Subject: Solar panel washing robot

We make cleaning equipment for solar farms and sell it through dealers, who also repair it. Their customers still wash arrays with poles. We need a tracked robot that drives on the panels and washes them with rotating brushes and mains water. The operator steers it by radio from beside the array. We expect to sell 200 a year.

Two people load it into a van and lift it onto the array, so it may weigh 60 kg at most. Stowed for transport, it must fit within 1,600 mm long and 1,350 mm wide. It should wash a strip at least 900 mm wide, drive at 40 m/min or more, and work for 3 hours on a charge. Batteries are swapped on site without tools, and a worn brush with hand tools.

Arrays slope up to 15 degrees. The robot must cross 30 mm gaps and frame edges standing 10 mm proud. Nothing hard may touch the glass. It must notice the array's edge from any direction.

The site hose ends in a G1/2 male thread, at up to 10 bar. Water is often trucked in, so use no more than 10 l/min at 3 bar. The hose must stay clear of tracks and brushes whichever way the robot turns. Where it hangs over the array's edge it pulls down with up to 100 N. A self-retracting lifeline, clipped on at the rear, can load the robot with 4,000 N.

It lives outdoors in sun, rain and frost, and the electrics need IP65. Dealers should be able to keep few spares.

Our build cost target is EUR 9,000, with no large tooling bill before the first sale.

---

Three loads shape this machine. On a 15 degree slope, 60 kg pulls downhill with 589 N × sin 15° = 152 N. The hose pulls down with 100 N, far from the tracks. The lifeline can pull with 4,000 N, nearly seven times the machine's weight.

**Two long motors in a narrow body**

For each track I want a plain planetary gear motor with a brake and an encoder. That stack reaches 263 mm inward from the side wall. Two abreast would need over 526 mm of body, and the extra plate eats into the 60 kg. Right-angle gearboxes would shorten it but cost more. I set the drives diagonally instead, left one at the rear and right one at the front. The body is then 296 mm wide inside, and both tracks are one set of pieces turned half round, which keeps dealers' spares few.

The motor gives 200 W at 3,000 r/min. Through 20:1 that is 150 r/min and 12 N m, with 30 N m at peak. A 32-tooth T10 pulley moves the belt 320 mm a turn, so 48 m/min. The pitch radius is 50.9 mm, so each track pulls 236 N continuously and both pull 471 N. Slope, hose drag of 100 N and both brushes' drag (2 × 4.5 N m / 0.095 m = 95 N) add up to 347 N. Torque suffices. Grip is the tighter limit: 347 N on 569 N of normal force needs a friction coefficient of 0.61 on wet glass. Each brake holds 1.3 × 20 = 26 N m, or 511 N at the belt.

At peak the belt pulls 589 N. Its middle lies 56 mm outside the wall, so the housing's nose reaches into the pulley and puts the outer 6004 bearing at 36 mm. With the bearings 36 mm apart, the outer one carries 589 × 56 / 36 = 916 N plus pretension. A 6004's static rating of about 5 kN leaves some 4 kN for that.

The belts are 75 mm wide, with soft pads. Three 60 mm road wheels a side hold 328 mm of belt on the glass. The end pulleys sit 118 mm up, so the belt meets a frame edge as a ramp. Beside the belt, the carrier's lugs stay 21 mm above the glass.

**A body without moulds**

A moulded shell would be light, but 200 a year doesn't pay for its tool under this cost target. I use 5052 sheet: two 8 mm side plates welded to a folded 3 mm pan, with a folded 2 mm cover. Laser and press brake need no dedicated tooling. The drive bores are machined after welding, because the plates move in the heat. Pulleys and road wheels are sawn from extruded stock and turned. Shafts are stainless bar.

The cover presses a 6 mm foam seal down to 4 mm on the tub's rim. No water fitting lies inside this sealed space.

**Brushes that ride over frames**

A brush module weighs roughly 8 kg by my estimate and sits 562 mm from the middle. A single one would shift the centre of mass about 8 × 562 / 60 = 75 mm, with the last road wheel only 164 mm out. So there are two, front and rear, and they are the same module turned round.

Brushes fixed to the body would take weight off the tracks at each frame edge. Mine hang on two bent arms that swing 15 degrees up and 10 down, which raises the roller by about 55 mm. A depth screw carries the module's weight, so the screw sets the bristle pressure. There is no lift motor.

Each roller is 190 mm across and 1,000 mm long, turned at 300 r/min by a 150 W motor through 10:1. A 95 mm motor in line with the roller, on a gearbox 64 mm long, would stand 159 mm beyond the end plate, and the two modules would then span 2 × (525 + 159) = 1,368 mm: too wide. A right-angle gearbox with a hollow shaft fits a box 80 mm deep.

Four 150 degree fan nozzles hang 272 mm apart ahead of the front roller. At washing depth they stand about 50 mm up, so each fan reaches 50 × tan 75° = 187 mm to either side, past the 136 mm it needs.

**Keeping the hose out of the way**

A hose trailing from the body gets under a track at the first turn. A reel on board adds mass and a drive. I choose a free-swivelling boom. The machine's furthest corner is about 915 mm from the mast's axis, and the boom's mouth reaches 997 mm.

The hose's 100 N gives about 100 N m at the swivel. Its two 6005 bearings are 35 mm apart, so each carries 2.85 kN, about half its static rating. The boom is 32 × 2 mm aluminium tube. At its clamp it sees 100 N × 897 mm, which over 1,331 mm³ is 67 MPa.

The water runs in a hose inside the boom, then down through the hollow spindle. The spindle's O-rings run in a cap below the bearings, where bending doesn't reach them. A 12 mm tube takes the water outside the body to the spray bar.

**Rope, edges and power**

The rope eye sits at the rear, 256 mm up, so a rope led straight back clears the rear roller at the top of its swing (245 mm). A 40 × 16 mm bar welded into the cover spreads the pull. Four M6 screws under the mast pass it on to the tub. At 1,000 N each they bear on the 2 mm deck with 83 MPa.

Four ultrasonic sensors look down at the corners, 30 mm outside the belts and 193 mm beyond the last road wheel. Stopping from 0.8 m/s in 193 mm takes 1.7 m/s².

The pack is 25.9 V and 50 Ah, or 1,295 Wh. At an estimated 400 W while washing, that lasts 3.2 hours. One 100 A fuse and a contactor feed four drivers. The stop button opens the contactor and sets the brakes.

**Assembly and service**

The tub is welded, coated and wired first. The drives slide in from outside as finished cartridges, then come idlers, wheel carriers and belts. The cover follows, drawn down by the mast's screws, then boom and brush modules. Sensors plug in from outside. The battery comes out through a hatch with a spring plunger, a strap and a pull-out plug. Three screws free a roller's idle end.

**Check against the brief**

The model doesn't yet show the changes called for below: it lacks the support rollers, the added edge sensors, the mass savings to offset them, a way to keep slack hose from under the tracks, and the hand transmitter.

- Length: met, 1,411 mm at the worst arm position. Width: met, 1,215 mm. Turned toward a front corner, the boom and its hose end also stay within 1,600 × 1,350 mm.
- Mass: to be weighed. I budgeted 52 kg, but the parts add up to an estimated 59.8 kg, which leaves no margin. With the boom stowed toward a front corner, the battery, spray bar and boom put the centre of mass an estimated 1,670 kg mm / 59.8 kg = 28 mm ahead of the tracks' middle. Handles set at that middle would let the robot hang nose down, so the middle of the grips lies 30 mm ahead of it.
- Strip: met, 1,000 mm. Speed: met, 48 m/min.
- 15 degree slope: torque and brakes meet it; grip on wet glass is to be tested. A coefficient of 0.61 is much to ask of wet rubber, so the pads' tread and the brushes' drag must be matched to the result.
- Gaps and frame edges: to be tested on an array; the belt spans the gap and ramps up the edge.
- Nothing hard on the glass: to be tested. On flat glass a brush module's lowest hard corner, on its gear case, stays about 30 mm up at washing depth and 7 mm on the arm's lower stop, but rocking over a frame edge uses up much of that, and tipping onto the support rollers could use up the rest.
- Hose clear of the machine: the boom's mouth reaches past every corner; driving toward slack hose on the glass is to be tested. The boom can't take up slack, so a way to keep it from under the tracks must be worked out first.
- Hose pull of 100 N: missed in part. On level glass with the boom straight ahead, 100 N × 773 mm = 77 N m stands against about 80 N m from the weight, too close on estimated masses to count as met. Facing down 15 degrees the robot rears at an estimated 63 N, and at 81 N with the boom astern and downhill. There the hose must be led from the ridge and lie on the glass, and the tilt sensor stops the drives. A longer track or shorter boom would cure it, at the cost of mass or hose clearance. Before release the tub must instead get soft support rollers just beyond both ends of the tracks, hung clear of 10 mm frame edges, which catch it as it tips and hold it with a safe margin under the full 100 N at 15 degrees. Added edge sensors beyond the brushes, within the 1,600 mm, must slow it to a creep, so that the present ones stop it with the rollers still on the glass. The mass of both must be saved elsewhere, as the 60 kg are used up. Still to be worked out are the rollers' place and height, so that they catch the robot before a gear case reaches the glass, the sensors' mounts, and which parts can be made lighter.
- Lifeline, 4,000 N: the eye is rated 4,900 N; the welded cover is to be pull-tested.
- Edge sensing: all corners are covered; stopping downhill on wet glass, sensing close to the spray, and telling a panel gap from an edge, are to be tested.
- Water: met, 4 × 2 = 8 l/min at 3 bar. G1/2 coupling: met. 10 bar: to be pressure-tested.
- Three hours: to be tested. The average draw must stay under 1,295 / 3 = 432 W, and my 400 W has still to be backed by a power budget. IP65: to be tested.
- Sun: not shown. The heat in the closed tub with its four drivers, and the ageing of belts, bristles and plastics, are still to be worked out.
- Frost: to be tested. The cap under the swivel holds water, so it has a drain tap low in its side, level with the floor of its bore. Whether the tube survives frost unblown is to be tested; until then the water lines must be blown out after work.
- Radio steering: receiver and antenna are on board; a two-stick hand transmitter of the receiver's make is to come in the box, but isn't in the model yet. Its reach across an array is to be tested.
- Battery without tools and brush with hand tools: met.
- Few spares: served by shared track and brush parts.
- Cost: not costed. Sheet metal without moulds, sawn profiles and the repeated modules serve it. The spoked pulley and wheel sections need extrusion dies unless a stockist has them, so tooling is still to be costed too.

design.py (build123d, millimetres) builds the pieces and their assembly, and ends with product, the parts list, where each made piece names the folder of its shop programs. Its other words: bodies: what moves as one, the first standing still; joins: how the copies of a body hold; joints: a tree, each at 0 in the pose drawn; stops: copies that meet at the end of a range; couples: gears, screws, belts and cables; rolls: how it runs on the floor; cables: drawn only; order: each copy with the way it comes from, and how far; show: about six seconds of the product at work; along: threaded on before the wire is fixed; yearly: how many are made in a year; spec: the ratings, loads, sizes and flows of such a product; drives: what moves each axis. Part 1 of 4:

FILE: design.py
"""Tracked solar panel washing robot with two roller brushes, a spray bar and a swivelling hose boom.

It drives toward -x. Both tracks, and both brush modules, are one set of pieces turned half round.
"""

import math

from build123d import *


PITCH = {3: 0.5, 4: 0.7, 5: 0.8, 6: 1, 8: 1.25, 10: 1.5, 12: 1.75}  # metric coarse threads
CLEAR = {3: 3.4, 4: 4.5, 5: 5.5, 6: 6.6, 8: 9, 10: 11}  # clearance holes
G12, G12_PITCH = 20.96, 1.814  # ISO 228 G1/2
G14, G14_PITCH = 13.16, 1.337  # ISO 228 G1/4
R18, R18_PITCH = 9.73, 0.907  # ISO 7-1: a taper R1/8 in a parallel Rp1/8
SLIP = 0.04  # taken off a shaft that slides into a hub
LEAD = 0.5  # lead-in chamfer
CBORE_D, CBORE_H = 10, 5.5  # counterbore for an M5 cap screw
BEARINGS = {6000: (10, 26, 8), 6002: (15, 32, 9), 6004: (20, 42, 12), 6005: (25, 47, 12), 6202: (15, 35, 11)}  # bore, outside, width
# The ring that turns against its load is pressed (k5 or N7; P7 in the road wheels, whose seats grow 0.013 more than the rings on glass at 60 C); the other is a push fit (g6 or H7)
FITS = {6000: (-0.02, -0.025), 6002: (-0.02, -0.02), 6004: (0.01, 0.02), 6005: (-0.02, -0.02), 6202: (0.01, 0.02)}  # journal, seat
JOURNALS, SEATS = [{number: round(BEARINGS[number][k] + FITS[number][k], 3) for number in BEARINGS} for k in (0, 1)]
SEAL_LAND, SEAL_W = 19.98, 7  # ground, h11, for a 20 mm lip seal to ISO 6194

# Tub: two side plates welded to a folded pan
WALL_IN, WALL_T = 148, 8
WALL_OUT = WALL_IN + WALL_T
FLOOR_Z, RIM_Z, PAN_T, PAN_R = 62, 190, 3, 4
TUB_X, NOSE_X = 326, 374
RAKE_Z = (135, 172)  # the undercut of the nose
EAR_X, EAR_Z, LEDGE_Z = 415, 150, 104  # the ears carry the brush arms; the depth screw stands on the ledge
RIM_BAR = (5, 10)  # widens the rim of each end wall to that of the side plates
MEMBER_W, MEMBER_H, MEMBER_T, MEMBER_R, LEG_Z = 104, 30, 4, 5, 165  # cross member under the mast, on two legs
LEG_TONGUE, LEG_SCREWS = (40, 70), [(0, 122), (-12, 80), (12, 80)]  # three screws through each side plate locate a leg's tongue: its width and lower end
SENSOR_X, SENSOR_Y, SENSOR_Z = 357, 280, 95  # edge sensors, beyond the ends of the tracks and 30 outside them
SHELF_X, SHELF_W, SHELF_Z, SHELF_T, SHELF_R, SHELF_KNEE, SHELF_EYE = 310, 30, 108, 5, 7.5, 180, 17
SHELF_SCREWS = (71, 87)
PORT_D, PORT_HIGH, PORT_TAIL, PLUG_L, VENT_Z = 16, 135, 15, 42, 112  # an M12 socket (IEC 61076-2-101) in M16 x 1.5 over each shelf; the vent lies in the rear wall

# Cover, hatch and handles
COVER_T, COVER_R, GAP = 2, 2, 1.5  # GAP lies open between tub and cover
COVER_Y, COVER_REAR, COVER_FRONT = WALL_OUT + GAP + COVER_T, TUB_X + GAP + COVER_T, -NOSE_X - GAP - COVER_T
DECK_Z, SKIRT_Z = 278, 174
BEVEL_L, BEVEL_H, BEVEL_R = 58, 42, 24
SEAM = 0.2  # gap at a corner that is welded
FRAME_W, FRAME_Z, RIM_SEAL_T = 8, RIM_Z + 4, 6  # a frame inside the cover presses closed-cell foam down onto the rim, by a third
WASHER_T, RING_SEAL_T = 1, 1.5  # bonded seals to M8, and above
COVER_SCREWS, COVER_PIN = [(x, 183) for x in (-215, 0, 215)], (8, 4)  # shoulder screws: they hold the cover down, and leave it its gap
TIE_SCREWS = [(x, 240) for x in (-227, 199)]
EYE_BAR, EYE_HOLE, EYE_BOLT_L, EYE_WASHER_T = (40, 16), 13, 40, 2.5  # the bar fills the corner of deck and rear wall
EYE_Z = DECK_Z - COVER_T - EYE_BAR[0] / 2  # the safety rope passes over the rear roller even at the top of its swing
SOCKET_X, SOCKET_Z, SOCKET_D = 303, 212, 21
BUTTON_X, BUTTON_Y, BUTTON_D, SWITCH_DEEP = (235, 180), 112, 22, 38  # stop button and main switch on the deck, reached from the side between the rollers
ANTENNA_X, ANTENNA_D = 207, 12
HATCH_X, HATCH_L, HATCH_W, HATCH_H, HATCH_LIFT = -117, 215, 240, 16, 4
WELL_PLAY, GASKET_OUT, GASKET_IN, GASKET_T = 5, 4, 6, 6  # the well lies over the battery
WELL_R, TRIM_T, TRIM_LEG = 11, 1.5, 6  # a push-on trim covers the well's edge; WELL_PLAY stays clear inside it
HINGE_Y, HINGE_H, HATCH_OPEN = 137, 10, 115  # open, the hatch leans on its stop
REST_X, REST_W, REST_T, REST_FOOT, REST_SCREW = -170, 30, 5, 250, 281
LATCH_D, LATCH_PIN, LATCH_OUT = 8, 5, 8  # the plunger that latches the hatch: its body's hole, its pin and its travel
BLOCK_L, BLOCK_W, BLOCK_H, BLOCK_SCREW = 26, 16, 16, 7.5
HANDLE_X, HANDLE_L, HANDLE_Z, ROD_D, ROD_R = -30, 180, 220, 10, 20  # the grips' middle lies over the centre of mass, with the boom stowed
HANDLE_OUT, HANDLE_LEG, HANDLE_ANGLE = 33, 79, 64
GRIP_D, GRIP_L = 24, 140
FOOT_W, FOOT_H, FOOT_T, FOOT_AT = 40, 60, 4, (6, 14)
BACKING_T, BACKING_TOP = 8, 272  # tapped plates inside the cover
FOOT_SCREWS = [(18, -8), (18, 36)]  # from the rod

# Tracks: T10 belt, 75 wide, 125 teeth. Belts and pulleys run open; the operator stands off the array.
TRACK_Y, BELT_W, BELT_PITCH, BELT_TEETH = 212, 75, 10, 125
BELT_LAND, BELT_TOOTH, BELT_OUT = 1, 2.5, 6.5  # land and teeth inside the pitch line, back and pads outside it
RIB_W, RIB_H, GROOVE_W = 10, 6, 12.5  # notched guide rib
PULLEY_X, PULLEY_Z, PULLEY_TEETH, PULLEY_D = 220, 118, 32, 99.8
PITCH_R = PULLEY_TEETH * BELT_PITCH / (2 * math.pi)
GAP_TOP, GAP_ROOT, GAP_DEEP = 6.6, 4.2, 2.6  # T10 tooth gap
RIM_D, HUB_D, SPOKES, SPOKE_W, CORE_D = 80, 40, 6, 7, 14
DISH_D, DISH_H, RIB_GROOVE_D = 74, 5, 86
ROAD_X, ROAD_D, ROAD_GROOVE_D, ROAD_BORE = (-164, 0, 164), 60, 52, 23  # 60 is the least plain idler for a T10 belt
ROAD_RIM_D, ROAD_HUB_D, ROAD_SPOKE_W = 49, 31, 3
ROAD_FLOAT = 0.5  # the outer bearing locates the wheel; the inner one slides so far each way on the axle
ROAD_Z = ROAD_D / 2 + BELT_TOOTH + BELT_LAND + BELT_OUT
SPACER_D, SPACER_T = 14, 3
CARRIER_T, CARRIER_R, CARRIER_TOP, CARRIER_SKIRT, LUG_R = 3, 4, 76, 52, 19
ROAD_CHEEKS = (BELT_W / 2 + SPACER_T, BELT_W / 2 + SPACER_T + ROAD_FLOAT)  # from the wheel's middle to the carrier, outward and inward
CARRIER_IN, CARRIER_L = sum(ROAD_CHEEKS), 344  # its top clears the idler when that is drawn right back
POST_X, POST_Y, POST_D, POST_L = 114, 22, 16, 68
BRACKET_L, BRACKET_OUT, BRACKET_H, BRACKET_T, BRACKET_SCREW = 50, 90, 60, 8, (15, 18)
BRACKET_Z = CARRIER_TOP + POST_L + BRACKET_T

# Track drive, measured outward from the side plate's outer face
BARREL_D, FLANGE_D, FLANGE_T, FLANGE_PCD = 82, 108, 8, 96
GEAR_FACE, GEAR_PILOT, GEAR_PCD, GEAR_SHAFT, GEAR_SHAFT_L = -42, 50, 70, 14, 30  # 60 frame planetary gearbox
DRIVE_BEARINGS, DRIVE_LAND_D, SNOUT_D, SNOUT_END = (-6, 30), 37, 52, 51
BARREL_RING, BARREL_WAIST = (77.2, -6, -2), (60, -23, -10)  # O-ring groove and waist: diameter, from, to
COUPLING_D, COUPLING_END, COUPLING_DEEP = 26, -38, 29
KEY_RELIEF = (19.5, -14, -10)  # the slotting tool runs out into this groove at the keyway's end: diameter, from, to
TAPER, TAPER_D, TAPER_FROM, SEAT_FROM, RECESS_D, DRAW_UP = 10, 19.5, 53, 54, 56, 1.5  # the hub is drawn onto a 1 in 10 taper
PULLEY_FROM = TRACK_Y - BELT_W / 2 - WALL_OUT
HUB_END = PULLEY_FROM + BELT_W - DISH_H
DRIVE_KEY, DRIVE_KEY_AT = (5, 25), 71  # DIN 6885: width and length; its middle
SEAT_D = TAPER_D - (DRIVE_KEY_AT - TAPER_FROM) / TAPER
KEY_SEAT = {5: 3, 6: 3.5}  # DIN 6885: depth in the shaft
KEY_HUB = {5: 2.3, 6: 2.8}  # and in the hub
CLIP_GROOVE, CLIP_W = {20: 19, 25: 23.9}, 1.3  # DIN 471
CAP_D, CAP_T, HUB_WASHER_T = 20, 2, 4

# Idler take-up, measured from the idler's axis, outward negative, but positive in TAKE_UP
TAKE_UP = (-16, 4)
SLIDER, SLIDER_H, SLIDER_T, SLIDER_PLAY = (-46, 22), 50, 12, 0.1
POCKET = (SLIDER[0] - TAKE_UP[1], SLIDER[1] - TAKE_UP[0])
GUIDE, GUIDE_H, GUIDE_T, GUIDE_R, GUIDE_CBORE = (-72, 46), 82, 16, 5.5, 7
TENSION_AT, HEAD_ROOM = -62, (6.3, 18, 11.5)  # the tension screw's head lies captive in the guide
GUIDE_SCREWS = [(x, y) for x in (-53, 33) for y in (-33, 33)]
AXLE_D, AXLE_SHOULDER, AXLE_SINK, AXLE_SLOT, AXLE_HEAD, DRAW_DEEP = 36, (20, 2), 2, 38, 22.8, 31  # the butt stays shut under the belt's peak pull

# Brush module, measured from the roller's axis: outward, up, and along the roller
PIVOT_X, PIVOT_Z, SLOPE = 355, 129, 12
REACH, RISE = 210, 10  # from the pivot to the roller
SWING = (-10, 15)
ROLLER_D, ROLLER_L, ROLLER_CORE, SECTIONS, TUFT_RINGS, TUFTS = 190, 1000, 60, 10, 5, 36
BEAM_X, BEAM_W, BEAM_H, BEAM_L, CELL = -115, 20, 60, 1026, 20  # 20 x 60 profile, slot 5
SLOT_W, SLOT_LIP, SLOT_ROOM, SLOT_SIDE, SLOT_DEEP, BEAM_THREAD = 5.3, 1.8, 11.4, 1.4, 6.3, 16
BEAM_BACK = BEAM_X - BEAM_W / 2
PLATE_T, PLATE_H, PLATE_TIP = 12, 70, 50
PLATE_OUT = BEAM_L / 2 + PLATE_T
RING_D, RING_BORE, RING_T, RING_PCD, LIP_D = 56, 28, 3, 46, 31
ARM_Y, ARM_T, ARM_R, ARM_FLANGE, ARM_TOP, ARM_LOW, ARM_EYE = 165, 5, 7.5, 70, 40, -66, 20
ARM_FACE = REACH + BEAM_BACK
ARM_SCREWS = [(y, out) for y in (-CELL, CELL) for out in (31, 57)]
STOP_R, STOP_ANGLE, STOP_D, STOP_PLAY = 66, -52, 10, 0.4
PIN_D, BUSH_D, BUSH_FLANGE, BUSH_L, BUSH_PLAY = 12, 16, 24, 19.6, 0.2
DEPTH_X, DEPTH_BLOCK, DEPTH_Z, DEPTH_SCREW = 403, (34, 15, 25), 134, 10
DEPTH_TURNS, DEPTH_OUT = 8, 31  # as drawn the bristles just touch; three turns back press them in by 15, eight free the whole swing
STUB_D, STUB_IN, COLLAR_D, COLLAR_L = 20, 45, 25, 6
HOLLOW_END, STUB_DRAW, STUB_THREAD, STUB_WASHER = 63.5, 0.5, 12, (6.4, 18, 1.6)  # an M6 screw, in thread locker, and an ISO 7093 washer draw the keyed drive stub into the hollow shaft
SERVICE_D = 20  # M20 x 1.5, behind a flat blanking plug: that screw and its washer pass here
FLOAT, FLOAT_COLLAR = 11, (28, 2)  # a wave spring fills the float at the idle end; the plastic core grows 5 more than the beam over 40 K
STUB_KEY, STUB_KEY_AT, GEAR_KEY, GEAR_KEY_AT = (6, 32), -23, (5, 25), 57
CASE_W, CASE_H, CASE_T, CASE_R = 80, 70, 4, 5  # housings of the roller's gear motor
GEAR_CASE, MOTOR_CASE, PLUG_T, PLUG_SINK, PLUG_GLUE, SEAL_T = (-42, 53), (-158, -44), 5, 1, 0.2, 3
CASE_BORE, CASE_PCD, CASE_SCREWS = 52, 64, [(-75, -22), (-75, 22)]
BRUSH_SPIGOT, SPIGOT_SEAT, ROLLER_SEAL_D, SEAL_SEAT, SHIELD_D = 6.5, 3, 35, 10.5, 24  # the gearbox's spigot and the lip seal share one bore of the drive plate
MOTOR_Z, CASE_VENT = 36, (17, 62)  # gland on the motor's axis, and vent, in the plug behind it
CLIP_AT = -380
BOW_Y, BOW_L, BOW_H, BOW_LEAN, BOW_D, BOW_SCREW = 250, 120, 60, 20, 8, 42  # bow handles on the front beam

# Spray bar and its arms, on the front module
SPRAY_Y, TUBE_W, TUBE_H, TUBE_T = 136, 50, 15, 2
SPRAY_RUNS = ((122, 73), (240, -9), (90, SLOPE - 90))  # leg, span and tip: length and direction
SOLE_L, SOLE_W, SOLE_T, SOLE_SCREW = 88, 26, 5, 34
SPAN_VENT, TIP_HOLE_D = 5, 6  # a hole in each side of the span, and one between the tip's lower screws
BAR_D, BAR_T, BAR_L, BAR_DOWN, NOZZLE_PITCH = 16, 1.5, 880, 40, 272
SADDLE_L, SADDLE_H, SADDLE_T, SADDLE_GAP, SADDLE_SCREW, SADDLE_Y = 44, 22, 12, 0.4, 15, 17
NECK_D, NECK_BORE, NECK_IN = 10, 6, 5.5
NOZZLE_THREAD, NOZZLE_GAP = 8, 2  # the taper thread seals in pipe sealant, wherever in its last turn the fan lines up with the bar; the hexagon stays clear
DROP_END, DROP_D, FEED_END, FEED_D, BOSS_L = 40, 14, 49, 18, 16  # short drops: with the bristles pressed in by 15 the nozzles stand 50 over the glass
NOZZLES = [(k - 1.5) * NOZZLE_PITCH for k in range(4)]

# Mast, swivel and boom; the swivel is measured up from the top of the mast box
MAST_X, MAST_L, MAST_W, MAST_H, MAST_T, MAST_R = 60, 100, 160, 80, 8, 3
MAST_SCREWS, ACCESS_D = [(x, y) for x in (-32, 32) for y in (-55, 55)], 13
MAST_RING = (12, 1.5)  # recess for an O-ring round each screw
SWIVEL_D, SWIVEL_H, SWIVEL_PCD, SWIVEL_CBORE, SPIGOT_D, SPIGOT_L = 76, 40, 63, 8, 54, 12  # the spigot passes the box's wall and centres the water cap
SWIVEL_BEARINGS, SWIVEL_LAND_D = (-7, 28), 42
SPINDLE_SHOULDER, DISC_D, DISC_Z, DISC_PCD, PILOT_D = 30, 50, (42, 49), 38, 24
STEM_D, STEM, STEM_RINGS, STEM_GROOVE, WATER_D = 16, (-36, -13), (-21, -29), (12.8, 2.65), 8
WATER_FLANGE, WATER_BODY, WATER_END, WATER_RECESS, WATER_DEEP, PORT_Z = 12, 38, -63, 6, -45, -37  # from the cap's face
WEEP_D, WEEP_PCD = 3, 44  # what passes the O-rings drains here, below the bearing
PORT_FACE, PORT_THREAD = (24, 3), 12  # the fitting's seal bears on the face
TABLE_T, TABLE_W, TABLE_TIP_W, STAY_X, STAY_D = 10, 58, 36, 100, 14
RISER_D, RISER_THREAD, RISER_PITCH, RISER_SCREWED, RISER_FLATS = 22, 14, 1.5, 18, (19, 16)  # flats: across, and long
BANJO_L, BANJO_HOLE, HEAD_FLAT = 41, 15, 12
BOOM_Z, BOOM_D, BOOM_T, BOOM_AZIMUTH = 522, 32, 2, -60
BOOM_KNEE, BOOM_OUT, BOOM_DROOP, BOOM_R = 150, 850, 5, 200
HEAD_L, HEAD_SPIGOT, HEAD_COLLAR, CLAMP_FOOT = 18, 30, 2, 30
HEAD_SCREW, HEAD_THREAD, TAIL_THREAD, TAIL_L = 8, 5, 8, 30  # two M4 screws hold the tube on the head's spigot, and the hose's tail is screwed into its end
TUBE_PLUG_D = BOOM_D - 2 * BOOM_T - 0.3  # slides into the tube as it is drawn
HOSE_D, WHIP_D, WHIP_R, WHIP_BEND, WHIP_OUT = 12, 15, 50, 60, 85  # the braided hose runs through the boom, and bends down out of its mouth
FERRULE_L, FERRULE_LIP, FERRULE_BORE, MOUTH_D, MOUTH_R = 12, 6, 21, 29, 18  # the hose's tail passes its bore
DRAIN_D, DRAIN_AT = 4, 22  # lets rain out of the tube, behind the ferrule
MAST_TOP = DECK_Z + MAST_H
TABLE_TOP = MAST_TOP + DISC_Z[1] + TABLE_T
RISER_L, STAY_L = BOOM_Z - HEAD_FLAT - 2 * RING_SEAL_T - TABLE_TOP, BOOM_Z - CLAMP_FOOT - TABLE_TOP

# Battery and electrics
BATTERY_X, BATTERY, BATTERY_STEP = -107, (150, 176, 205), (48, 133, 45)  # the plug and its leads lie flat in the step, 30 under the deck
PACK_PLUG, PACK_PLUG_IN, PACK_PLUG_Z, PACK_POLES = (18, 36, 32), 12, 14, 16
CRADLE, CRADLE_T, FLARE, STRAP_X, STRAP_W, STRAP_T, STRAP_Z = (152, 182, 65), 2, (20, 70), -18, 25, 1.5, (32, 48)  # the flare catches all that the well lets through
CRADLE_WINDOW = (130, 30, 36)  # in its front and rear walls: length, height, middle
TRAY, TRAY_W, TRAY_T, TRAY_R, TRAY_LIFT, TRAY_WALL, TRAY_WALL_W = (-18, 172), 272, 4, 5, 20, 120, 146
TRAY_Z = FLOOR_Z + PAN_T + TRAY_LIFT
TRAY_SCREWS = [(x, y) for x in (-8, 148) for y in (-127, 127)]
DRIVERS, DRIVER_SCREW = [(x, y) for x in (32, 106) for y in (-76, 24)], 44
CONTACTOR_AT, FUSE_AT, BUS_AT, PART_SCREW = (108, 104), (34, 90), (34, 119), 30
BOARD_L, BOARD_W, BOARD_T, BOARD_R, BOARD_Z, BOARD_LIFT = 136, 80, 1.6, 3, 76, 10
BOARD_HOLES = [(x, side * y) for x, y in ((-63, 35), (-8, 22), (63, 35)) for side in (-1, 1)]
BOARD_PLUGS = {"supply": (-48, -32), "contactor": (-32, -32), "stop": (-16, -32), "driver 1": (3, -32), "driver 2": (23, -32), "driver 3": (43, -32),
               "driver 4": (54, -19), "heading": (54, -3), "radio": (54, 13), "motor 1": (-46, 32), "motor 2": (-25, 32),
               "sensor 1": (-6, 32), "sensor 2": (11, 32), "sensor 3": (28, 32), "sensor 4": (45, 32)}

UP = (Align.CENTER, Align.CENTER, Align.MIN)
FLIP = Rot(180, 0, 0)


def polar(radius, angle, about=(0, 0)):
    return about[0] + radius * math.cos(math.radians(angle)), about[1] + radius * math.sin(math.radians(angle))


def circle_of(diameter, count, start=0, about=(0, 0)):
    return [polar(diameter / 2, start + k * 360 / count, about) for k in range(count)]


def facing(origin, z_dir, x_dir=None):
    return Plane(origin=origin, x_dir=x_dir, z_dir=z_dir).location


def step(d, z0, z1, mode=Mode.ADD):
    """A round step about the z axis of each current location."""
    with Locations((0, 0, min(z0, z1))):
        Cylinder(d / 2, abs(z1 - z0), align=UP, mode=mode)


def bore(d, z0, z1):
    step(d, z0, z1, Mode.SUBTRACT)


def holes(d, places, z0, z1):
    with Locations(*places):
        bore(d, z0, z1)


def tapped(d, depth, places, pitch=None):
    """Blind threads down from the places, drilled three pitches deeper."""
    pitch = pitch or PITCH[d]
    holes(d, places, -depth, 0)
    holes(round(d - pitch, 1), places, -depth - 3 * pitch, 0)


def slab(x0, x1, y0, y1, z0, z1, mode=Mode.ADD):
    with Locations(((x0 + x1) / 2, (y0 + y1) / 2, (z0 + z1) / 2)):
        Box(abs(x1 - x0), abs(y1 - y0), abs(z1 - z0), mode=mode)


def rims(builder, *rounds):
    """The round edges about z that have these diameters and heights."""
    return [e for e in builder.edges().filter_by(GeomType.CIRCLE) for d, z in rounds
            if abs(e.radius - d / 2) < 0.01 and (e.arc_center - Vector(0, 0, z)).length < 0.01]


def hexagon(across, z0, z1, mode=Mode.ADD):
    extrude(Face(Wire.make_polygon([(*polar(across / math.sqrt(3), 60 * k), z0) for k in range(6)])), z1 - z0, (0, 0, 1), mode=mode)


def keyseat(key, shaft_d, z):
    """A DIN 6885 seat on the +x side of a shaft along z."""
    with BuildSketch(Plane(origin=(shaft_d / 2 - KEY_SEAT[key[0]], 0, z), x_dir=(0, 0, 1), z_dir=(1, 0, 0))) as seat:
        SlotOverall(key[1], key[0])
    extrude(seat.sketch, key[0], mode=Mode.SUBTRACT)


def keyway(width, bore_d, z0, z1):
    """A DIN 6885 keyway on the +x side of a bore along z."""
    slab(0, bore_d / 2 + KEY_HUB[width], -width / 2, width / 2, z0, z1, Mode.SUBTRACT)


def folded(path, thickness, radii):
    """The section of a sheet that lies to the left of path, with these inside radii at its bends."""
    points = [Vector(p) for p in path]
    lefts = [Vector(0, 0, 1).cross((b - a).normalized()) for a, b in zip(points, points[1:])]
    pairs = list(zip([lefts[0], *lefts], [*lefts, lefts[-1]]))
    others = [p + (a + b) * (thickness / (1 + a.dot(b))) for p, (a, b) in zip(points, pairs)]
    with BuildSketch() as section:
        Polygon(*points, *others[::-1], align=None)
        for point, other, (a, b), radius in zip(points[1:], others[1:], pairs[1:], radii):
            inner, outer = (other, point) if a.cross(b).Z > 0 else (point, other)
            fillet(section.vertices().sort_by_distance(inner)[0], radius)
            fillet(section.vertices().sort_by_distance(outer)[0], radius + thickness)
    return section.sketch


def fold_down(x0, x1, y, z, thickness, radius):
    """Bends along x that turn a sheet, whose top lies at z, down into flanges whose outer faces lie at -y and y."""
    with BuildSketch(Plane.YZ.offset(x0)) as bends:
        for side in (-1, 1):
            with Locations((side * (y - radius - thickness), z - radius - thickness)):
                Circle(radius + thickness)
                Circle(radius, mode=Mode.SUBTRACT)
        Rectangle(2 * (y - radius - thickness), 4 * abs(z) + 100, mode=Mode.SUBTRACT)
        with Locations((0, z - radius - thickness)):
            Rectangle(2 * y, 100, align=(Align.CENTER, Align.MAX), mode=Mode.SUBTRACT)
    extrude(bends.sketch, x1 - x0, (1, 0, 0))


# ---------------------------------------------------------------- tub

STOP_AT = polar(STOP_R, STOP_ANGLE, (PIVOT_X, PIVOT_Z))
HANDLE_SCREWS = [(HANDLE_X + end * (HANDLE_L / 2 + x), HANDLE_Z + z) for end in (-1, 1) for x, z in FOOT_SCREWS]
FLANGE_SCREWS, PORT_HOLES = circle_of(FLANGE_PCD, 6), [(end * SHELF_X, PORT_HIGH) for end in (-1, 1)]
LEG_HOLES = [(MAST_X + x, z) for x, z in LEG_SCREWS]
BRACKET_SCREWS = [(x + dx, BRACKET_Z - BRACKET_SCREW[1]) for x in (-POST_X, POST_X) for dx in (-BRACKET_SCREW[0], BRACKET_SCREW[0])]


def side_plate_threads(way):
    """The tapped holes by size; way is 1 where the drive lies at the rear. All screws go in with thread sealant."""
    track = [(PULLEY_X + x, PULLEY_Z + y) for x, y in FLANGE_SCREWS] + [(x - PULLEY_X, PULLEY_Z + y) for x, y in GUIDE_SCREWS]
    shelves = [(end * SHELF_X, z) for end in (-1, 1) for z in SHELF_SCREWS]
    return {5: [(way * x, y) for x, y in track] + shelves, 6: BRACKET_SCREWS + COVER_SCREWS,
            8: [(end * STOP_AT[0], STOP_AT[1]) for end in (-1, 1)], 10: [(end * PIVOT_X, PIVOT_Z) for end in (-1, 1)]}


def side_plate(way):
    with BuildPart() as plate:
        with BuildSketch() as outline:
            Polygon((-EAR_X, FLOOR_Z), (EAR_X, FLOOR_Z), (EAR_X, LEDGE_Z), (NOSE_X, LEDGE_Z), (NOSE_X, EAR_Z), (TUB_X, EAR_Z), (TUB_X, RIM_Z),
                    (-NOSE_X, RIM_Z), (-NOSE_X, LEDGE_Z), (-EAR_X, LEDGE_Z), align=None)
            fillet([v for v in outline.vertices() if not (abs(v.Y - RIM_Z) < 1 and abs(v.X) > TUB_X - 1)], 5)
        extrude(amount=WALL_T)
        holes(BARREL_D, [(way * PULLEY_X, PULLEY_Z)], 0, WALL_T)
        chamfer(plate.edges().filter_by(GeomType.CIRCLE).group_by(SortBy.RADIUS)[-1].sort_by(Axis.Z)[way > 0], 1)  # outside, for the O-ring
        for size, places in side_plate_threads(way).items():
            holes(size, places, 0, WALL_T)
        holes(PORT_D, PORT_HOLES, 0, WALL_T)
        holes(CLEAR[5], LEG_HOLES, 0, WALL_T)
    return plate.part


def make_left_side_plate():
    return side_plate(1)


def make_right_side_plate():
    return side_plate(-1)


def make_pan():
    path = [(-NOSE_X, RIM_Z), (-NOSE_X, RAKE_Z[1]), (-TUB_X, RAKE_Z[0]), (-TUB_X, FLOOR_Z), (TUB_X, FLOOR_Z), (TUB_X, RIM_Z)]
    with BuildPart() as pan:
        extrude(Plane.XZ * folded(path, PAN_T, [PAN_R] * 4), WALL_IN, both=True)
        holes(CLEAR[5], TRAY_SCREWS, FLOOR_Z, FLOOR_Z + PAN_T)
        holes(12.2, [facing((TUB_X, 0, VENT_Z), (1, 0, 0))], -PAN_T, 0)  # M12 vent
    return pan.part


def make_rim_bar():
    """Welded inside an end wall, and dressed flush with the rim."""
    with BuildPart() as bar:
        slab(0, RIM_BAR[0], -WALL_IN, WALL_IN, -RIM_BAR[1], 0)
    return bar.part


def make_cross_member():
    path = [(MEMBER_W / 2, -MEMBER_H), (MEMBER_W / 2, 0), (-MEMBER_W / 2, 0), (-MEMBER_W / 2, -MEMBER_H)]
    with BuildPart() as member:
        extrude(Plane.XZ * folded(path, MEMBER_T, [MEMBER_R] * 2), WALL_IN - MEMBER_T, both=True)
        holes(8.7, MAST_SCREWS, -MEMBER_T, 0)  # M6 self-clinching nuts
    return member.part


def make_member_leg():
    """Closes an end of the cross member, and laps the inner face of a side plate; the screws in its tongue set its height for welding."""
    with BuildPart() as leg:
        slab(-MEMBER_W / 2, MEMBER_W / 2, LEG_Z, DECK_Z - COVER_T, 0, MEMBER_T)
        slab(-LEG_TONGUE[0] / 2, LEG_TONGUE[0] / 2, LEG_TONGUE[1], LEG_Z, 0, MEMBER_T)
        fillet(leg.edges().filter_by(Axis.Z), MEMBER_R)
        holes(40, [(0, (RIM_Z + DECK_Z - MEMBER_H) / 2)], 0, MEMBER_T)
        holes(5, LEG_SCREWS, 0, MEMBER_T)
    return leg.part


SHELF_HOLES = [facing((0, SHELF_T, z), (0, 1, 0)) for z in SHELF_SCREWS]


def sensor_shelf(hand):
    """Its origin lies on the side plate's outer face, at the height of the glass; the sensor lies toward hand x x."""
    x, y, knee, half = hand * (SENSOR_X - SHELF_X), SENSOR_Y - WALL_OUT, SHELF_KNEE - WALL_OUT, SHELF_W / 2
    with BuildPart() as shelf:
        extrude(Plane.YZ * folded([(knee, SHELF_Z), (0, SHELF_Z), (0, FLOOR_Z)], SHELF_T, [SHELF_R]), half, both=True)
        with BuildSketch(Plane.XY.offset(SHELF_Z)) as outline:
            Polygon((-half, knee), (half, knee), (x + SHELF_EYE, y - SHELF_EYE), (x + SHELF_EYE, y + SHELF_EYE), (x - SHELF_EYE, y + SHELF_EYE), (x - SHELF_EYE, y - SHELF_EYE), align=None)
            fillet([v for v in outline.vertices() if v.Y > knee + 1], 12)
            with Locations((x, y)):
                Circle(18.5 / 2, mode=Mode.SUBTRACT)  # M18 sensor
        extrude(amount=-SHELF_T)
        holes(CLEAR[5], SHELF_HOLES, -SHELF_T, 0)
    return shelf.part


def make_sensor_shelf():
    return sensor_shelf(1)


def make_mirrored_shelf():
    return sensor_shelf(-1)


def make_cradle():
    length, width, height = CRADLE
    x, y, bend = length / 2 + CRADLE_T, width / 2 + CRADLE_T, 2 * CRADLE_T
    with BuildPart() as cradle:
        for plane, wall, half in ((Plane.XZ, x, y), (Plane.YZ, y, x)):
            side = [(wall, 0), (wall, height), polar(*FLARE, (wall, height))]
            extrude(plane * folded([*[(-a, b) for a, b in side[::-1]], *side], CRADLE_T, [CRADLE_T] * 4), half - bend - CRADLE_T, both=True)
        with BuildSketch(Plane.XZ):
            with Locations(*[(STRAP_X, z) for z in STRAP_Z]):
                SlotOverall(STRAP_W + 6, 4)
        extrude(amount=y, both=True, mode=Mode.SUBTRACT)
        with BuildSketch(Plane.YZ):
            with Locations((0, CRADLE_WINDOW[2])):
                RectangleRounded(*CRADLE_WINDOW[:2], 10)
        extrude(amount=x, both=True, mode=Mode.SUBTRACT)
        with BuildSketch():  # the pack stands on the margin
            RectangleRounded(length - 50, width - 50, 10)
        extrude(amount=CRADLE_T, mode=Mode.SUBTRACT)
    return cradle.part


TRAY_THREADS = ([(x, y + dy) for x, y in DRIVERS for dy in (-DRIVER_SCREW, DRIVER_SCREW)]
                + [(x + dx, y) for x, y in (CONTACTOR_AT, FUSE_AT, BUS_AT) for dx in (-PART_SCREW, PART_SCREW)])
TRAY_FACE = facing((TRAY[1] - TRAY_T, 0, BOARD_Z), (-1, 0, 0), (0, -1, 0))


def make_tray():
    with BuildPart() as tray:
        extrude(Plane.XZ * folded([(TRAY[0], 0), (TRAY[1], 0), (TRAY[1], TRAY_WALL)], TRAY_T, [TRAY_R]), TRAY_W / 2, both=True)
        for side in (-1, 1):  # cables pass beside the wall
            slab(TRAY[1] - TRAY_T, TRAY[1], side * TRAY_WALL_W / 2, side * TRAY_W / 2, 22, TRAY_WALL, Mode.SUBTRACT)
        holes(CLEAR[5], TRAY_SCREWS, 0, TRAY_T)
        holes(4, TRAY_THREADS, 0, TRAY_T)
        holes(CLEAR[3], [TRAY_FACE * Pos(p) for p in BOARD_HOLES], -TRAY_T, 0)
    return tray.part


def make_control_board():
    with BuildPart() as board:
        with BuildSketch():
            RectangleRounded(BOARD_L, BOARD_W, BOARD_R)
        extrude(amount=BOARD_T)
        holes(3.2, BOARD_HOLES, 0, BOARD_T)
    return board.part


# ---------------------------------------------------------------- cover, hatch and handles

HATCH_IN = HATCH_L / 2 - COVER_T
LATCH_HOLE = facing((0, -HATCH_W / 2, HINGE_H), (0, -1, 0))
DECK_BLOCKS = [Pos(HATCH_X, BLOCK_W / 2 + COVER_T + SEAM - HATCH_W / 2, DECK_Z),
               *[Pos(HATCH_X + end * (HATCH_IN - 0.5 - BLOCK_W / 2), HINGE_Y, DECK_Z) * Rot(0, 0, 90 * end) for end in (-1, 1)]]
SOCKETS = [facing((end * SOCKET_X, end * COVER_Y, SOCKET_Z), (0, end, 0), (-end, 0, 0)) for end in (-1, 1)]
BUTTONS = [Pos(x, BUTTON_Y, DECK_Z) for x in BUTTON_X]
EYE = facing((COVER_REAR, 0, EYE_Z), (1, 0, 0), (0, 1, 0))
COVER_IN = (COVER_FRONT + COVER_T, COVER_REAR - COVER_T, COVER_Y - COVER_T)


def well(outset):
    """The clear opening over the battery, widened by outset."""
    with BuildSketch() as opening:
        with Locations((BATTERY_X, 0)):
            RectangleRounded(BATTERY[0] + 2 * (WELL_PLAY + outset), BATTERY[1] + 2 * (WELL_PLAY + outset), WELL_R + outset)
    return opening.sketch


def make_cover():
    """Folded from one blank. Its corners are welded shut and dressed; they are drawn open."""
    path = [(COVER_REAR, SKIRT_Z), (COVER_REAR, DECK_Z), (COVER_FRONT + BEVEL_L, DECK_Z), (COVER_FRONT, DECK_Z - BEVEL_H), (COVER_FRONT, SKIRT_Z)]
    bend = COVER_R + COVER_T
    brow = COVER_FRONT + BEVEL_L + (BEVEL_R + COVER_T) * math.tan(math.atan2(BEVEL_H, BEVEL_L) / 2)  # where the flat deck begins
    with BuildPart() as cover:
        extrude(Plane.XZ * folded(path, COVER_T, [COVER_R, BEVEL_R, BEVEL_R]), COVER_Y - COVER_T - SEAM, both=True)
        for side in (-1, 1):
            slab(brow, COVER_REAR, side * (COVER_Y - bend), side * COVER_Y, DECK_Z - bend, DECK_Z, Mode.SUBTRACT)
        fold_down(brow + COVER_T, COVER_REAR - bend, COVER_Y, DECK_Z, COVER_T, COVER_R)
        with BuildSketch(Plane.XZ.offset(COVER_Y - COVER_T), Plane.XZ.offset(-COVER_Y)) as cheek:
            Polygon(*path, align=None)
            fillet([cheek.vertices().sort_by_distance(p)[0] for p in path[2:4]], BEVEL_R + COVER_T)
            with Locations((0, DECK_Z - bend)):
                Rectangle(1000, 10, align=(Align.CENTER, Align.MIN), mode=Mode.SUBTRACT)
            with Locations(*TIE_SCREWS, *HANDLE_SCREWS):
                Circle(CLEAR[5] / 2, mode=Mode.SUBTRACT)
            with Locations(*COVER_SCREWS):
                Circle(COVER_PIN[0] / 2 + 0.3, mode=Mode.SUBTRACT)
        extrude(amount=COVER_T)
        extrude(Pos(0, 0, DECK_Z) * well(TRIM_T), -COVER_T, mode=Mode.SUBTRACT)
        holes(CLEAR[6], [(MAST_X + x, y, DECK_Z) for x, y in MAST_SCREWS], -COVER_T, 0)
        holes(CLEAR[4], [block * Pos(x, 0) for block in DECK_BLOCKS for x in (-BLOCK_SCREW, BLOCK_SCREW)], -COVER_T, 0)
        holes(ANTENNA_D + 0.3, [(ANTENNA_X, 0, DECK_Z)], -COVER_T, 0)
        holes(SOCKET_D + 0.3, SOCKETS, -COVER_T, 0)
        holes(BUTTON_D + 0.3, BUTTONS, -COVER_T, 0)  # IEC 60947-5-1, 22.3
        holes(EYE_HOLE, [EYE], -COVER_T, 0)
    return cover.part


def rim_outline(inset):
    front, rear, side = COVER_IN
    with BuildSketch() as outline:
        with Locations(((front + rear) / 2, 0)):
            Rectangle(rear - front - 2 * inset, 2 * (side - inset))
            RectangleRounded(rear - front - 2 * FRAME_W, 2 * (side - FRAME_W), 3, mode=Mode.SUBTRACT)
    return outline.sketch


def make_seal_frame():
    """Welded all round inside the cover."""
    with BuildPart() as frame:
        extrude(rim_outline(0), COVER_T)
    return frame.part


def make_rim_seal():
    """Stuck under the frame; the cover lays it on the tub's rim, and nothing slides over it."""
    with BuildPart() as seal:
        extrude(rim_outline(0.5), RIM_SEAL_T)
    return seal.part


def make_eye_bar():
    """Welded along the deck, the rear wall and both sides of the cover, so that the deck takes the rope's pull in its own plane."""
    with BuildPart() as bar:
        Box(2 * COVER_IN[2], *EYE_BAR, align=UP)
        chamfer(bar.faces().sort_by(Axis.Y)[-1].edges(), COVER_R)  # clears the cover's bends
        bore(EYE_HOLE, 0, EYE_BAR[1])
    return bar.part


REST_TOP = DECK_Z + HINGE_H + ((COVER_Y - HINGE_Y) * math.sin(math.radians(HATCH_OPEN)) - (HATCH_LIFT + HATCH_H - HINGE_H)) / -math.cos(math.radians(HATCH_OPEN))


def make_hatch_stop():
    """Stands on the cover's right side; the open hatch leans on its top edge, and the hose is clipped to its back."""
    with BuildPart() as stop:
        slab(-REST_W / 2, REST_W / 2, REST_FOOT, REST_TOP, 0, REST_T)
        fillet(stop.edges().filter_by(Axis.Z), 4)
        holes(5, [(0, REST_SCREW)], 0, REST_T)
    return stop.part


def make_hatch():
    """A shallow pan whose ears turn on two shoulder screws; its origin lies on the deck. Its corners are welded shut; they are drawn open."""
    top, bend, y = HATCH_LIFT + HATCH_H, COVER_R + COVER_T, HATCH_W / 2
    with BuildPart() as hatch:
        path = [(y, HATCH_LIFT), (y, top), (-y, top), (-y, HATCH_LIFT)]
        extrude(Plane.YZ * folded(path, COVER_T, [COVER_R] * 2), HATCH_IN - SEAM, both=True)
        for end in (-1, 1):
            slab(end * (HATCH_L / 2 - bend), end * HATCH_L / 2, -y, y, top - bend, top, Mode.SUBTRACT)
        path = [(HATCH_L / 2, HATCH_LIFT), (HATCH_L / 2, top), (-HATCH_L / 2, top), (-HATCH_L / 2, HATCH_LIFT)]
        extrude(Plane.XZ * folded(path, COVER_T, [COVER_R] * 2), y - bend, both=True)
        with BuildSketch(Plane.YZ.offset(HATCH_IN), Plane.YZ.offset(-HATCH_L / 2)):
            Polygon((-y, HATCH_LIFT), (HINGE_Y, HATCH_LIFT), (HINGE_Y, top - bend), (-y, top - bend), align=None)
            with Locations((HINGE_Y, HINGE_H)):
                Circle(HINGE_H - HATCH_LIFT)
                Circle(6.3 / 2, mode=Mode.SUBTRACT)
        extrude(amount=COVER_T)
        holes(LATCH_D, [LATCH_HOLE], -COVER_T, 0)
    return hatch.part


def make_hatch_gasket():
    """The hatch's rim presses into it."""
    with BuildPart() as gasket:
        with BuildSketch():
            RectangleRounded(HATCH_L + 2 * GASKET_OUT, HATCH_W + 2 * GASKET_OUT, 3)
            RectangleRounded(HATCH_L - 2 * GASKET_IN, HATCH_W - 2 * GASKET_IN, 3, mode=Mode.SUBTRACT)
            Rectangle(BLOCK_L + 1, HATCH_W / 2 - COVER_T, align=(Align.CENTER, Align.MAX), mode=Mode.SUBTRACT)
        extrude(amount=GASKET_T)
    return gasket.part


def screwed_block(hole):
    with BuildPart() as block:
        Box(BLOCK_L, BLOCK_W, BLOCK_H, align=UP)
        holes(hole, [facing((0, 0, HINGE_H), (0, 1, 0))], -BLOCK_W, BLOCK_W)
        tapped(4, 9.5, [Pos(x, 0) * FLIP for x in (-BLOCK_SCREW, BLOCK_SCREW)])
    return block.part


def make_deck_block():
    """Carries a hinge pin."""
    return screwed_block(5)


def make_latch_block():
    """Takes the latch's pin once the hatch is pressed down on its gasket."""
    return screwed_block(LATCH_PIN + 0.3)


def make_handle():
    """Its origin lies on the cover's side between the feet; y points up and z outward."""
    out, up = polar(HANDLE_LEG, HANDLE_ANGLE, (HANDLE_OUT, 0))
    half = [(-HANDLE_L / 2, 0, 0), (-HANDLE_L / 2, 0, HANDLE_OUT), (-HANDLE_L / 2, up, out)]
    with BuildPart() as handle:
        with BuildLine() as path:
            FilletPolyline(*half, *[(-x, y, z) for x, y, z in half[::-1]], radius=ROD_R)
        with BuildSketch():
            with Locations(half[0]):
                Circle(ROD_D / 2)
        sweep(path=path.wire())
    return handle.part


def make_handle_foot():
    """Bedded on the cover with sealant."""
    with BuildPart() as foot:
        with BuildSketch():
            with Locations(FOOT_AT):
                RectangleRounded(FOOT_W, FOOT_H, 5)
        extrude(amount=FOOT_T)
        holes(CLEAR[5], FOOT_SCREWS, 0, FOOT_T)
        bore(ROD_D + 0.2, 0, FOOT_T)
    return foot.part


def make_handle_plate():
    """Backs a handle's foot, from the seal's frame up to the deck."""
    with BuildPart() as plate:
        slab(FOOT_AT[0] - FOOT_W / 2, FOOT_AT[0] + FOOT_W / 2, FRAME_Z + COVER_T - HANDLE_Z, BACKING_TOP - HANDLE_Z, 0, BACKING_T)
        fillet(plate.edges().filter_by(Axis.Z), 3)
        holes(5, FOOT_SCREWS, 0, BACKING_T)
    return plate.part


def make_grip():
    """One of two halves, which are glued round the rod after its feet are welded on."""
    with BuildPart() as grip:
        Cylinder(GRIP_D / 2, GRIP_L)
        Cylinder((ROD_D + 0.1) / 2, GRIP_L, mode=Mode.SUBTRACT)
        split(bisect_by=Plane.ZX)
    return grip.part


# ---------------------------------------------------------------- tracks

GEAR_SCREWS = circle_of(GEAR_PCD, 4, 45)


def make_drive_housing():
    seat, width = SEATS[6004], BEARINGS[6004][2]
    with BuildPart() as housing:
        step(BARREL_D - 0.1, GEAR_FACE, 0)
        step(FLANGE_D, 0, FLANGE_T)
        step(SNOUT_D, FLANGE_T, SNOUT_END)
        for groove in (BARREL_RING, BARREL_WAIST):
            bore(BARREL_D, *groove[1:])
            step(*groove)
        bore(DRIVE_LAND_D, GEAR_FACE, SNOUT_END)
        bore(GEAR_PILOT, GEAR_FACE, DRIVE_BEARINGS[0] - 4)
        bore(seat, GEAR_FACE, DRIVE_BEARINGS[0] + width)
        bore(seat, DRIVE_BEARINGS[1], SNOUT_END)
        chamfer(rims(housing, (BARREL_D - 0.1, GEAR_FACE), (GEAR_PILOT, GEAR_FACE), (seat, DRIVE_BEARINGS[0] - 4), (seat, SNOUT_END), (SNOUT_D, SNOUT_END), (FLANGE_D, FLANGE_T)), 0.8)
        holes(CLEAR[5], FLANGE_SCREWS, 0, FLANGE_T)
        tapped(5, 14, [Pos(x, y, GEAR_FACE) * FLIP for x, y in GEAR_SCREWS])
    return housing.part


SHAFT_END = HUB_END - DRAW_UP


def taper(start, end, mode=Mode.ADD):
    """The pulley's seat between two heights of the drive shaft."""
    with Locations((0, 0, start)):
        Cone(*[(TAPER_D - (z - TAPER_FROM) / TAPER) / 2 for z in (start, end)], end - start, align=UP, mode=mode)


def make_drive_shaft():
    size, _, width = BEARINGS[6004]
    clip = DRIVE_BEARINGS[1] + width
    with BuildPart() as shaft:
        step(COUPLING_D, COUPLING_END, DRIVE_BEARINGS[0])
        step(CLIP_GROOVE[size], DRIVE_BEARINGS[0], DRIVE_BEARINGS[0] + CLIP_W)  # run-out for the grinding wheel
        step(JOURNALS[6004], DRIVE_BEARINGS[0] + CLIP_W, clip)
        step(CLIP_GROOVE[size], clip, clip + CLIP_W)
        step(SEAL_LAND, clip + CLIP_W, TAPER_FROM - 1)
        with Locations((0, 0, TAPER_FROM - 1)):  # leads the seal's lip on
            Cone(SEAL_LAND / 2, TAPER_D / 2, 1, align=UP)
        taper(TAPER_FROM, SHAFT_END)
        bore(GEAR_SHAFT, COUPLING_END, COUPLING_END + COUPLING_DEEP)
        chamfer([*rims(shaft, (COUPLING_D, COUPLING_END), (GEAR_SHAFT, COUPLING_END)), shaft.edges().sort_by(Axis.Z)[-1]], LEAD)
        bore(*KEY_RELIEF)
        keyway(5, GEAR_SHAFT, COUPLING_END, KEY_RELIEF[1])
        keyseat(DRIVE_KEY, SEAT_D, DRIVE_KEY_AT)
        tapped(8, 17, [(0, 0, SHAFT_END)])
    return shaft.part


def pulley_section():
    """Extruded T10 pulley stock with six spokes."""
    spread = (GAP_TOP - GAP_ROOT) / 2 / GAP_DEEP
    with BuildSketch() as windows:
        Circle(RIM_D / 2)
        Circle(HUB_D / 2, mode=Mode.SUBTRACT)
        with PolarLocations(RIM_D / 4, SPOKES, 90):
            Rectangle(RIM_D / 2 + 2, SPOKE_W, mode=Mode.SUBTRACT)
        fillet([v for v in windows.vertices() if abs(v.Y) > 0.1], 4)
    with BuildSketch() as section:
        Circle(PULLEY_D / 2)
        with PolarLocations(PULLEY_D / 2, PULLEY_TEETH):
            Polygon((-GAP_DEEP, GAP_ROOT / 2), (-GAP_DEEP, -GAP_ROOT / 2), (1, -GAP_TOP / 2 - spread), (1, GAP_TOP / 2 + spread), align=None, mode=Mode.SUBTRACT)
        add(windows.sketch, mode=Mode.SUBTRACT)
        Circle(CORE_D / 2, mode=Mode.SUBTRACT)
    return section.sketch


def pulley_blank():
    with BuildPart() as blank:
        extrude(pulley_section(), BELT_W)
        with BuildSketch(Plane.XY.offset(BELT_W / 2)):
            Circle(PULLEY_D)
            Circle(RIB_GROOVE_D / 2, mode=Mode.SUBTRACT)
        extrude(amount=GROOVE_W / 2, both=True, mode=Mode.SUBTRACT)
        bore(DISH_D, BELT_W - DISH_H, BELT_W)
    return blank.part


def make_drive_pulley():
    hub = SEAT_FROM - PULLEY_FROM
    with BuildPart() as pulley:
        add(pulley_blank())
        bore(RECESS_D, 0, hub)
        with Locations((0, 0, -PULLEY_FROM)):
            taper(SEAT_FROM, HUB_END, Mode.SUBTRACT)
        keyway(DRIVE_KEY[0], SEAT_D, hub, BELT_W)
    return pulley.part


IDLER_LAND_D = 28


def make_idler_pulley():
    seat, width = SEATS[6002], BEARINGS[6002][2]
    with BuildPart() as pulley:
        add(pulley_blank())
        bore(DISH_D, 0, DISH_H)
        bore(IDLER_LAND_D, 0, BELT_W)
        bore(seat, 0, DISH_H + width)
        bore(seat, BELT_W - DISH_H - width, BELT_W)
        chamfer(rims(pulley, (seat, DISH_H), (seat, BELT_W - DISH_H)), LEAD)
    return pulley.part


def make_shaft_cap():
    with BuildPart() as cap:
        step(CAP_D, 0, CAP_T)
        bore(CLEAR[6], 0, CAP_T)
    return cap.part


def guide_pockets():
    """For the slider, the axle and the tension screw's head."""
    with BuildSketch() as pocket:
        with Locations((sum(POCKET) / 2, 0)):
            RectangleRounded(POCKET[1] - POCKET[0], SLIDER_H + 2 * SLIDER_PLAY, GUIDE_R)
    with BuildSketch() as slot:
        with Locations((-sum(TAKE_UP) / 2, 0)):
            SlotCenterToCenter(TAKE_UP[1] - TAKE_UP[0], AXLE_SLOT)
    with BuildSketch() as head:
        with Locations((TENSION_AT - HEAD_ROOM[0] / 2, 0)):
            SlotOverall(HEAD_ROOM[1], HEAD_ROOM[0], rotation=90)
    return pocket.sketch, slot.sketch, head.sketch


def make_idler_guide():
    with BuildPart() as guide:
        slab(*GUIDE, -GUIDE_H / 2, GUIDE_H / 2, 0, GUIDE_T)
        fillet(guide.edges().filter_by(Axis.Z), GUIDE_R)
        for sketch, depth in zip(guide_pockets(), (SLIDER_T + 2 * SLIDER_PLAY, GUIDE_T, HEAD_ROOM[2])):
            extrude(sketch, depth, mode=Mode.SUBTRACT)
        slab(GUIDE[0], POCKET[0], -CLEAR[6] / 2, CLEAR[6] / 2, 0, (SLIDER_T + CLEAR[6]) / 2, Mode.SUBTRACT)
        holes(CLEAR[5], GUIDE_SCREWS, 0, GUIDE_T)
        holes(CBORE_D, GUIDE_SCREWS, GUIDE_T - GUIDE_CBORE, GUIDE_T)
    return guide.part


def make_idler_slider():
    with BuildPart() as slider:
        slab(*SLIDER, -SLIDER_H / 2, SLIDER_H / 2, 0, SLIDER_T)
        fillet(slider.edges().filter_by(Axis.Z), GUIDE_R + 1)
        bore(AXLE_D, SLIDER_T - AXLE_SINK, SLIDER_T)
        with Locations(FLIP):
            CounterSinkHole(CLEAR[10] / 2, AXLE_HEAD / 2, counter_sink_angle=90)  # ISO 10642 M10
        tapped(6, DRAW_DEEP, [facing((SLIDER[0], 0, SLIDER_T / 2), (-1, 0, 0))])
    return slider.part


def make_idler_axle():
    journal, foot, shoulder, end = JOURNALS[6002], SLIDER_T - AXLE_SINK, PULLEY_FROM + DISH_H, HUB_END + 0.2
    with BuildPart() as axle:
        step(AXLE_D - SLIP, foot, shoulder - AXLE_SHOULDER[1])
        step(AXLE_SHOULDER[0], shoulder - AXLE_SHOULDER[1], shoulder)
        step(journal, shoulder, end)
        chamfer(rims(axle, (AXLE_D - SLIP, foot), (AXLE_D - SLIP, shoulder - AXLE_SHOULDER[1]), (journal, end)), LEAD)
        tapped(10, 12.5, [Pos(0, 0, foot) * FLIP])
        tapped(6, 12, [(0, 0, end)])
    return axle.part

def road_section(outside):
    """Extruded wheel stock with six spokes."""
    with BuildSketch() as windows:
        Circle(ROAD_RIM_D / 2)
        Circle(ROAD_HUB_D / 2, mode=Mode.SUBTRACT)
        with PolarLocations(ROAD_RIM_D / 4, SPOKES):
            Rectangle(ROAD_RIM_D / 2 + 2, ROAD_SPOKE_W, mode=Mode.SUBTRACT)
        fillet(windows.vertices(), 2)
    with BuildSketch() as section:
        Circle(outside / 2)
        add(windows.sketch, mode=Mode.SUBTRACT)
        Circle(ROAD_BORE / 2, mode=Mode.SUBTRACT)
    return section.sketch


def make_road_wheel():
    seat, width = SEATS[6000], BEARINGS[6000][2]
    with BuildPart() as wheel:
        extrude(road_section(ROAD_D), BELT_W / 2, both=True)
        with BuildSketch():
            Circle(ROAD_D)
            Circle(ROAD_GROOVE_D / 2, mode=Mode.SUBTRACT)
        extrude(amount=GROOVE_W / 2, both=True, mode=Mode.SUBTRACT)
        for end in (-1, 1):
            bore(seat, end * (BELT_W / 2 - width), end * BELT_W / 2)
        chamfer(rims(wheel, *[(d, end * BELT_W / 2) for d in (ROAD_D, seat) for end in (-1, 1)]), LEAD)
    return wheel.part


ROAD_SHOULDER = BELT_W / 2 - BEARINGS[6000][2]


def make_road_axle():
    """Its origin lies in the wheel's middle; the locating bearing sits toward +z."""
    journal, top, foot = JOURNALS[6000], ROAD_CHEEKS[0], -ROAD_CHEEKS[1]
    with BuildPart() as axle:
        step(journal, foot, top)
        step(SPACER_D, ROAD_FLOAT - ROAD_SHOULDER, ROAD_SHOULDER)
        chamfer(rims(axle, (journal, foot), (journal, top)), LEAD)
        tapped(6, 11, [(0, 0, top), Pos(0, 0, foot) * FLIP])
    return axle.part


def make_road_spacer():
    with BuildPart() as spacer:
        step(SPACER_D, 0, SPACER_T)
        bore(BEARINGS[6000][0] + 0.2, 0, SPACER_T)
    return spacer.part


POSTS = [(x, y) for x in (-POST_X, POST_X) for y in (-POST_Y, POST_Y)]


def make_carrier():
    x, y, bend, top = ROAD_X[-1] + LUG_R, CARRIER_IN / 2 + CARRIER_T, CARRIER_R + CARRIER_T, CARRIER_L / 2
    with BuildPart() as carrier:
        slab(-top, top, bend - y, y - bend, CARRIER_TOP - CARRIER_T, CARRIER_TOP)
        fold_down(-top, top, y, CARRIER_TOP, CARRIER_T, CARRIER_R)
        with BuildSketch(Plane.XZ.offset(y - CARRIER_T), Plane.XZ.offset(-y)) as cheek:
            Polygon((-x, CARRIER_SKIRT), (x, CARRIER_SKIRT), (top, CARRIER_TOP - bend), (-top, CARRIER_TOP - bend), align=None)
            with Locations(*[(at, ROAD_Z) for at in ROAD_X]):
                Circle(LUG_R)
                Rectangle(2 * LUG_R, CARRIER_SKIRT - ROAD_Z, align=(Align.CENTER, Align.MIN))
                Circle(CLEAR[6] / 2, mode=Mode.SUBTRACT)
            fillet([v for v in cheek.vertices() if abs(v.Y - CARRIER_SKIRT) < 0.1 and abs(v.X) < x - 1], 8)
        extrude(amount=CARRIER_T)
        holes(CLEAR[6], POSTS, CARRIER_TOP - CARRIER_T, CARRIER_TOP)
    return carrier.part


def make_post():
    with BuildPart() as post:
        step(POST_D, 0, POST_L)
        chamfer(post.edges().filter_by(GeomType.CIRCLE), LEAD)
        tapped(6, 15, [(0, 0, POST_L), FLIP])
    return post.part


BRACKET_POSTS = [(0, TRACK_Y - WALL_OUT + y) for y in (-POST_Y, POST_Y)]
BRACKET_HOLES = [facing((end * BRACKET_SCREW[0], 0, BRACKET_SCREW[1]), (0, -1, 0)) for end in (-1, 1)]


def make_bracket():
    """A length of angle, lying as it is sawn: the long leg along y, the short one up z."""
    with BuildPart() as bracket:
        slab(-BRACKET_L / 2, BRACKET_L / 2, 0, BRACKET_OUT, 0, BRACKET_T)
        slab(-BRACKET_L / 2, BRACKET_L / 2, 0, BRACKET_T, 0, BRACKET_H)
        holes(CLEAR[6], BRACKET_POSTS, 0, BRACKET_T)
        holes(CLEAR[6], BRACKET_HOLES, -BRACKET_T, 0)
    return bracket.part


# ---------------------------------------------------------------- brush modules

BEAM_CORES = [(0, y) for y in (-CELL, 0, CELL)]


def beam_section():
    low = SLOT_ROOM / 2 - (SLOT_DEEP - SLOT_LIP - SLOT_SIDE)
    half = [(0, SLOT_W / 2), (-SLOT_LIP, SLOT_W / 2), (-SLOT_LIP, SLOT_ROOM / 2), (-SLOT_LIP - SLOT_SIDE, SLOT_ROOM / 2), (-SLOT_DEEP, low)]
    with BuildSketch() as section:
        RectangleRounded(BEAM_W, BEAM_H, 1.5)
        with Locations(*[Pos(*polar(BEAM_W / 2, turn, core)) * Rot(0, 0, turn) for core in BEAM_CORES for turn in (0, 180)],
                       Pos(0, BEAM_H / 2) * Rot(0, 0, 90), Pos(0, -BEAM_H / 2) * Rot(0, 0, -90)):
            Polygon(*half, *[(x, -y) for x, y in half[::-1]], align=None, mode=Mode.SUBTRACT)
        with Locations((0, -CELL / 2), (0, CELL / 2)):  # hollows between the cores
            Polygon((8.2, -2.6), (8.2, 2.6), (5.6, 2.6), (2, 6.2), (-2, 6.2), (-5.6, 2.6), (-8.2, 2.6), (-8.2, -2.6), (-5.6, -2.6), (-2, -6.2), (2, -6.2), (5.6, -2.6), align=None, mode=Mode.SUBTRACT)
        with Locations(*BEAM_CORES):
            Circle((5 - PITCH[5]) / 2, mode=Mode.SUBTRACT)
    return section.sketch


def make_beam():
    with BuildPart() as beam:
        extrude(beam_section(), BEAM_L / 2, both=True)
        for end in (-1, 1):
            holes(5, BEAM_CORES, end * BEAM_L / 2, end * (BEAM_L / 2 - BEAM_THREAD))
    return beam.part


BEAM_SCREWS = [(BEAM_X, y) for _, y in BEAM_CORES]
RING_SCREWS, CASE_BOLTS = circle_of(RING_PCD, 3, 180), circle_of(CASE_PCD, 4, 45)


def end_plate():
    """Its outer face is on top."""
    with BuildPart() as plate:
        slab(BEAM_BACK, PLATE_TIP, -PLATE_H / 2, PLATE_H / 2, 0, PLATE_T)
        fillet(plate.edges().filter_by(Axis.Z), 3)
        holes(CLEAR[5], BEAM_SCREWS, 0, PLATE_T)
        holes(CBORE_D, BEAM_SCREWS, PLATE_T - CBORE_H, PLATE_T)
        holes(CLEAR[4], CASE_SCREWS, 0, PLATE_T)
    return plate.part


def make_idle_plate():
    """The bearing lies between its lip and the bearing ring."""
    with BuildPart() as plate:
        add(end_plate())
        bore(LIP_D, 0, PLATE_T)
        bore(SEATS[6202], PLATE_T - BEARINGS[6202][2], PLATE_T)
        chamfer(rims(plate, (SEATS[6202], PLATE_T)), LEAD)
        holes(4, RING_SCREWS, 0, PLATE_T)
    return plate.part


def make_drive_plate():
    with BuildPart() as plate:
        add(end_plate())
        bore(SHIELD_D, 0, PLATE_T)
        bore(ROLLER_SEAL_D, PLATE_T - SEAL_SEAT, PLATE_T)
        bore(GEAR_PILOT, PLATE_T - SPIGOT_SEAT, PLATE_T)
        chamfer(rims(plate, (ROLLER_SEAL_D, PLATE_T - SPIGOT_SEAT), (GEAR_PILOT, PLATE_T)), LEAD)
        holes(CLEAR[5], CASE_BOLTS, 0, PLATE_T)
    return plate.part


def make_bearing_ring():
    with BuildPart() as ring:
        step(RING_D, 0, RING_T)
        bore(RING_BORE, 0, RING_T)
        holes(CLEAR[4], RING_SCREWS, 0, RING_T)
    return ring.part
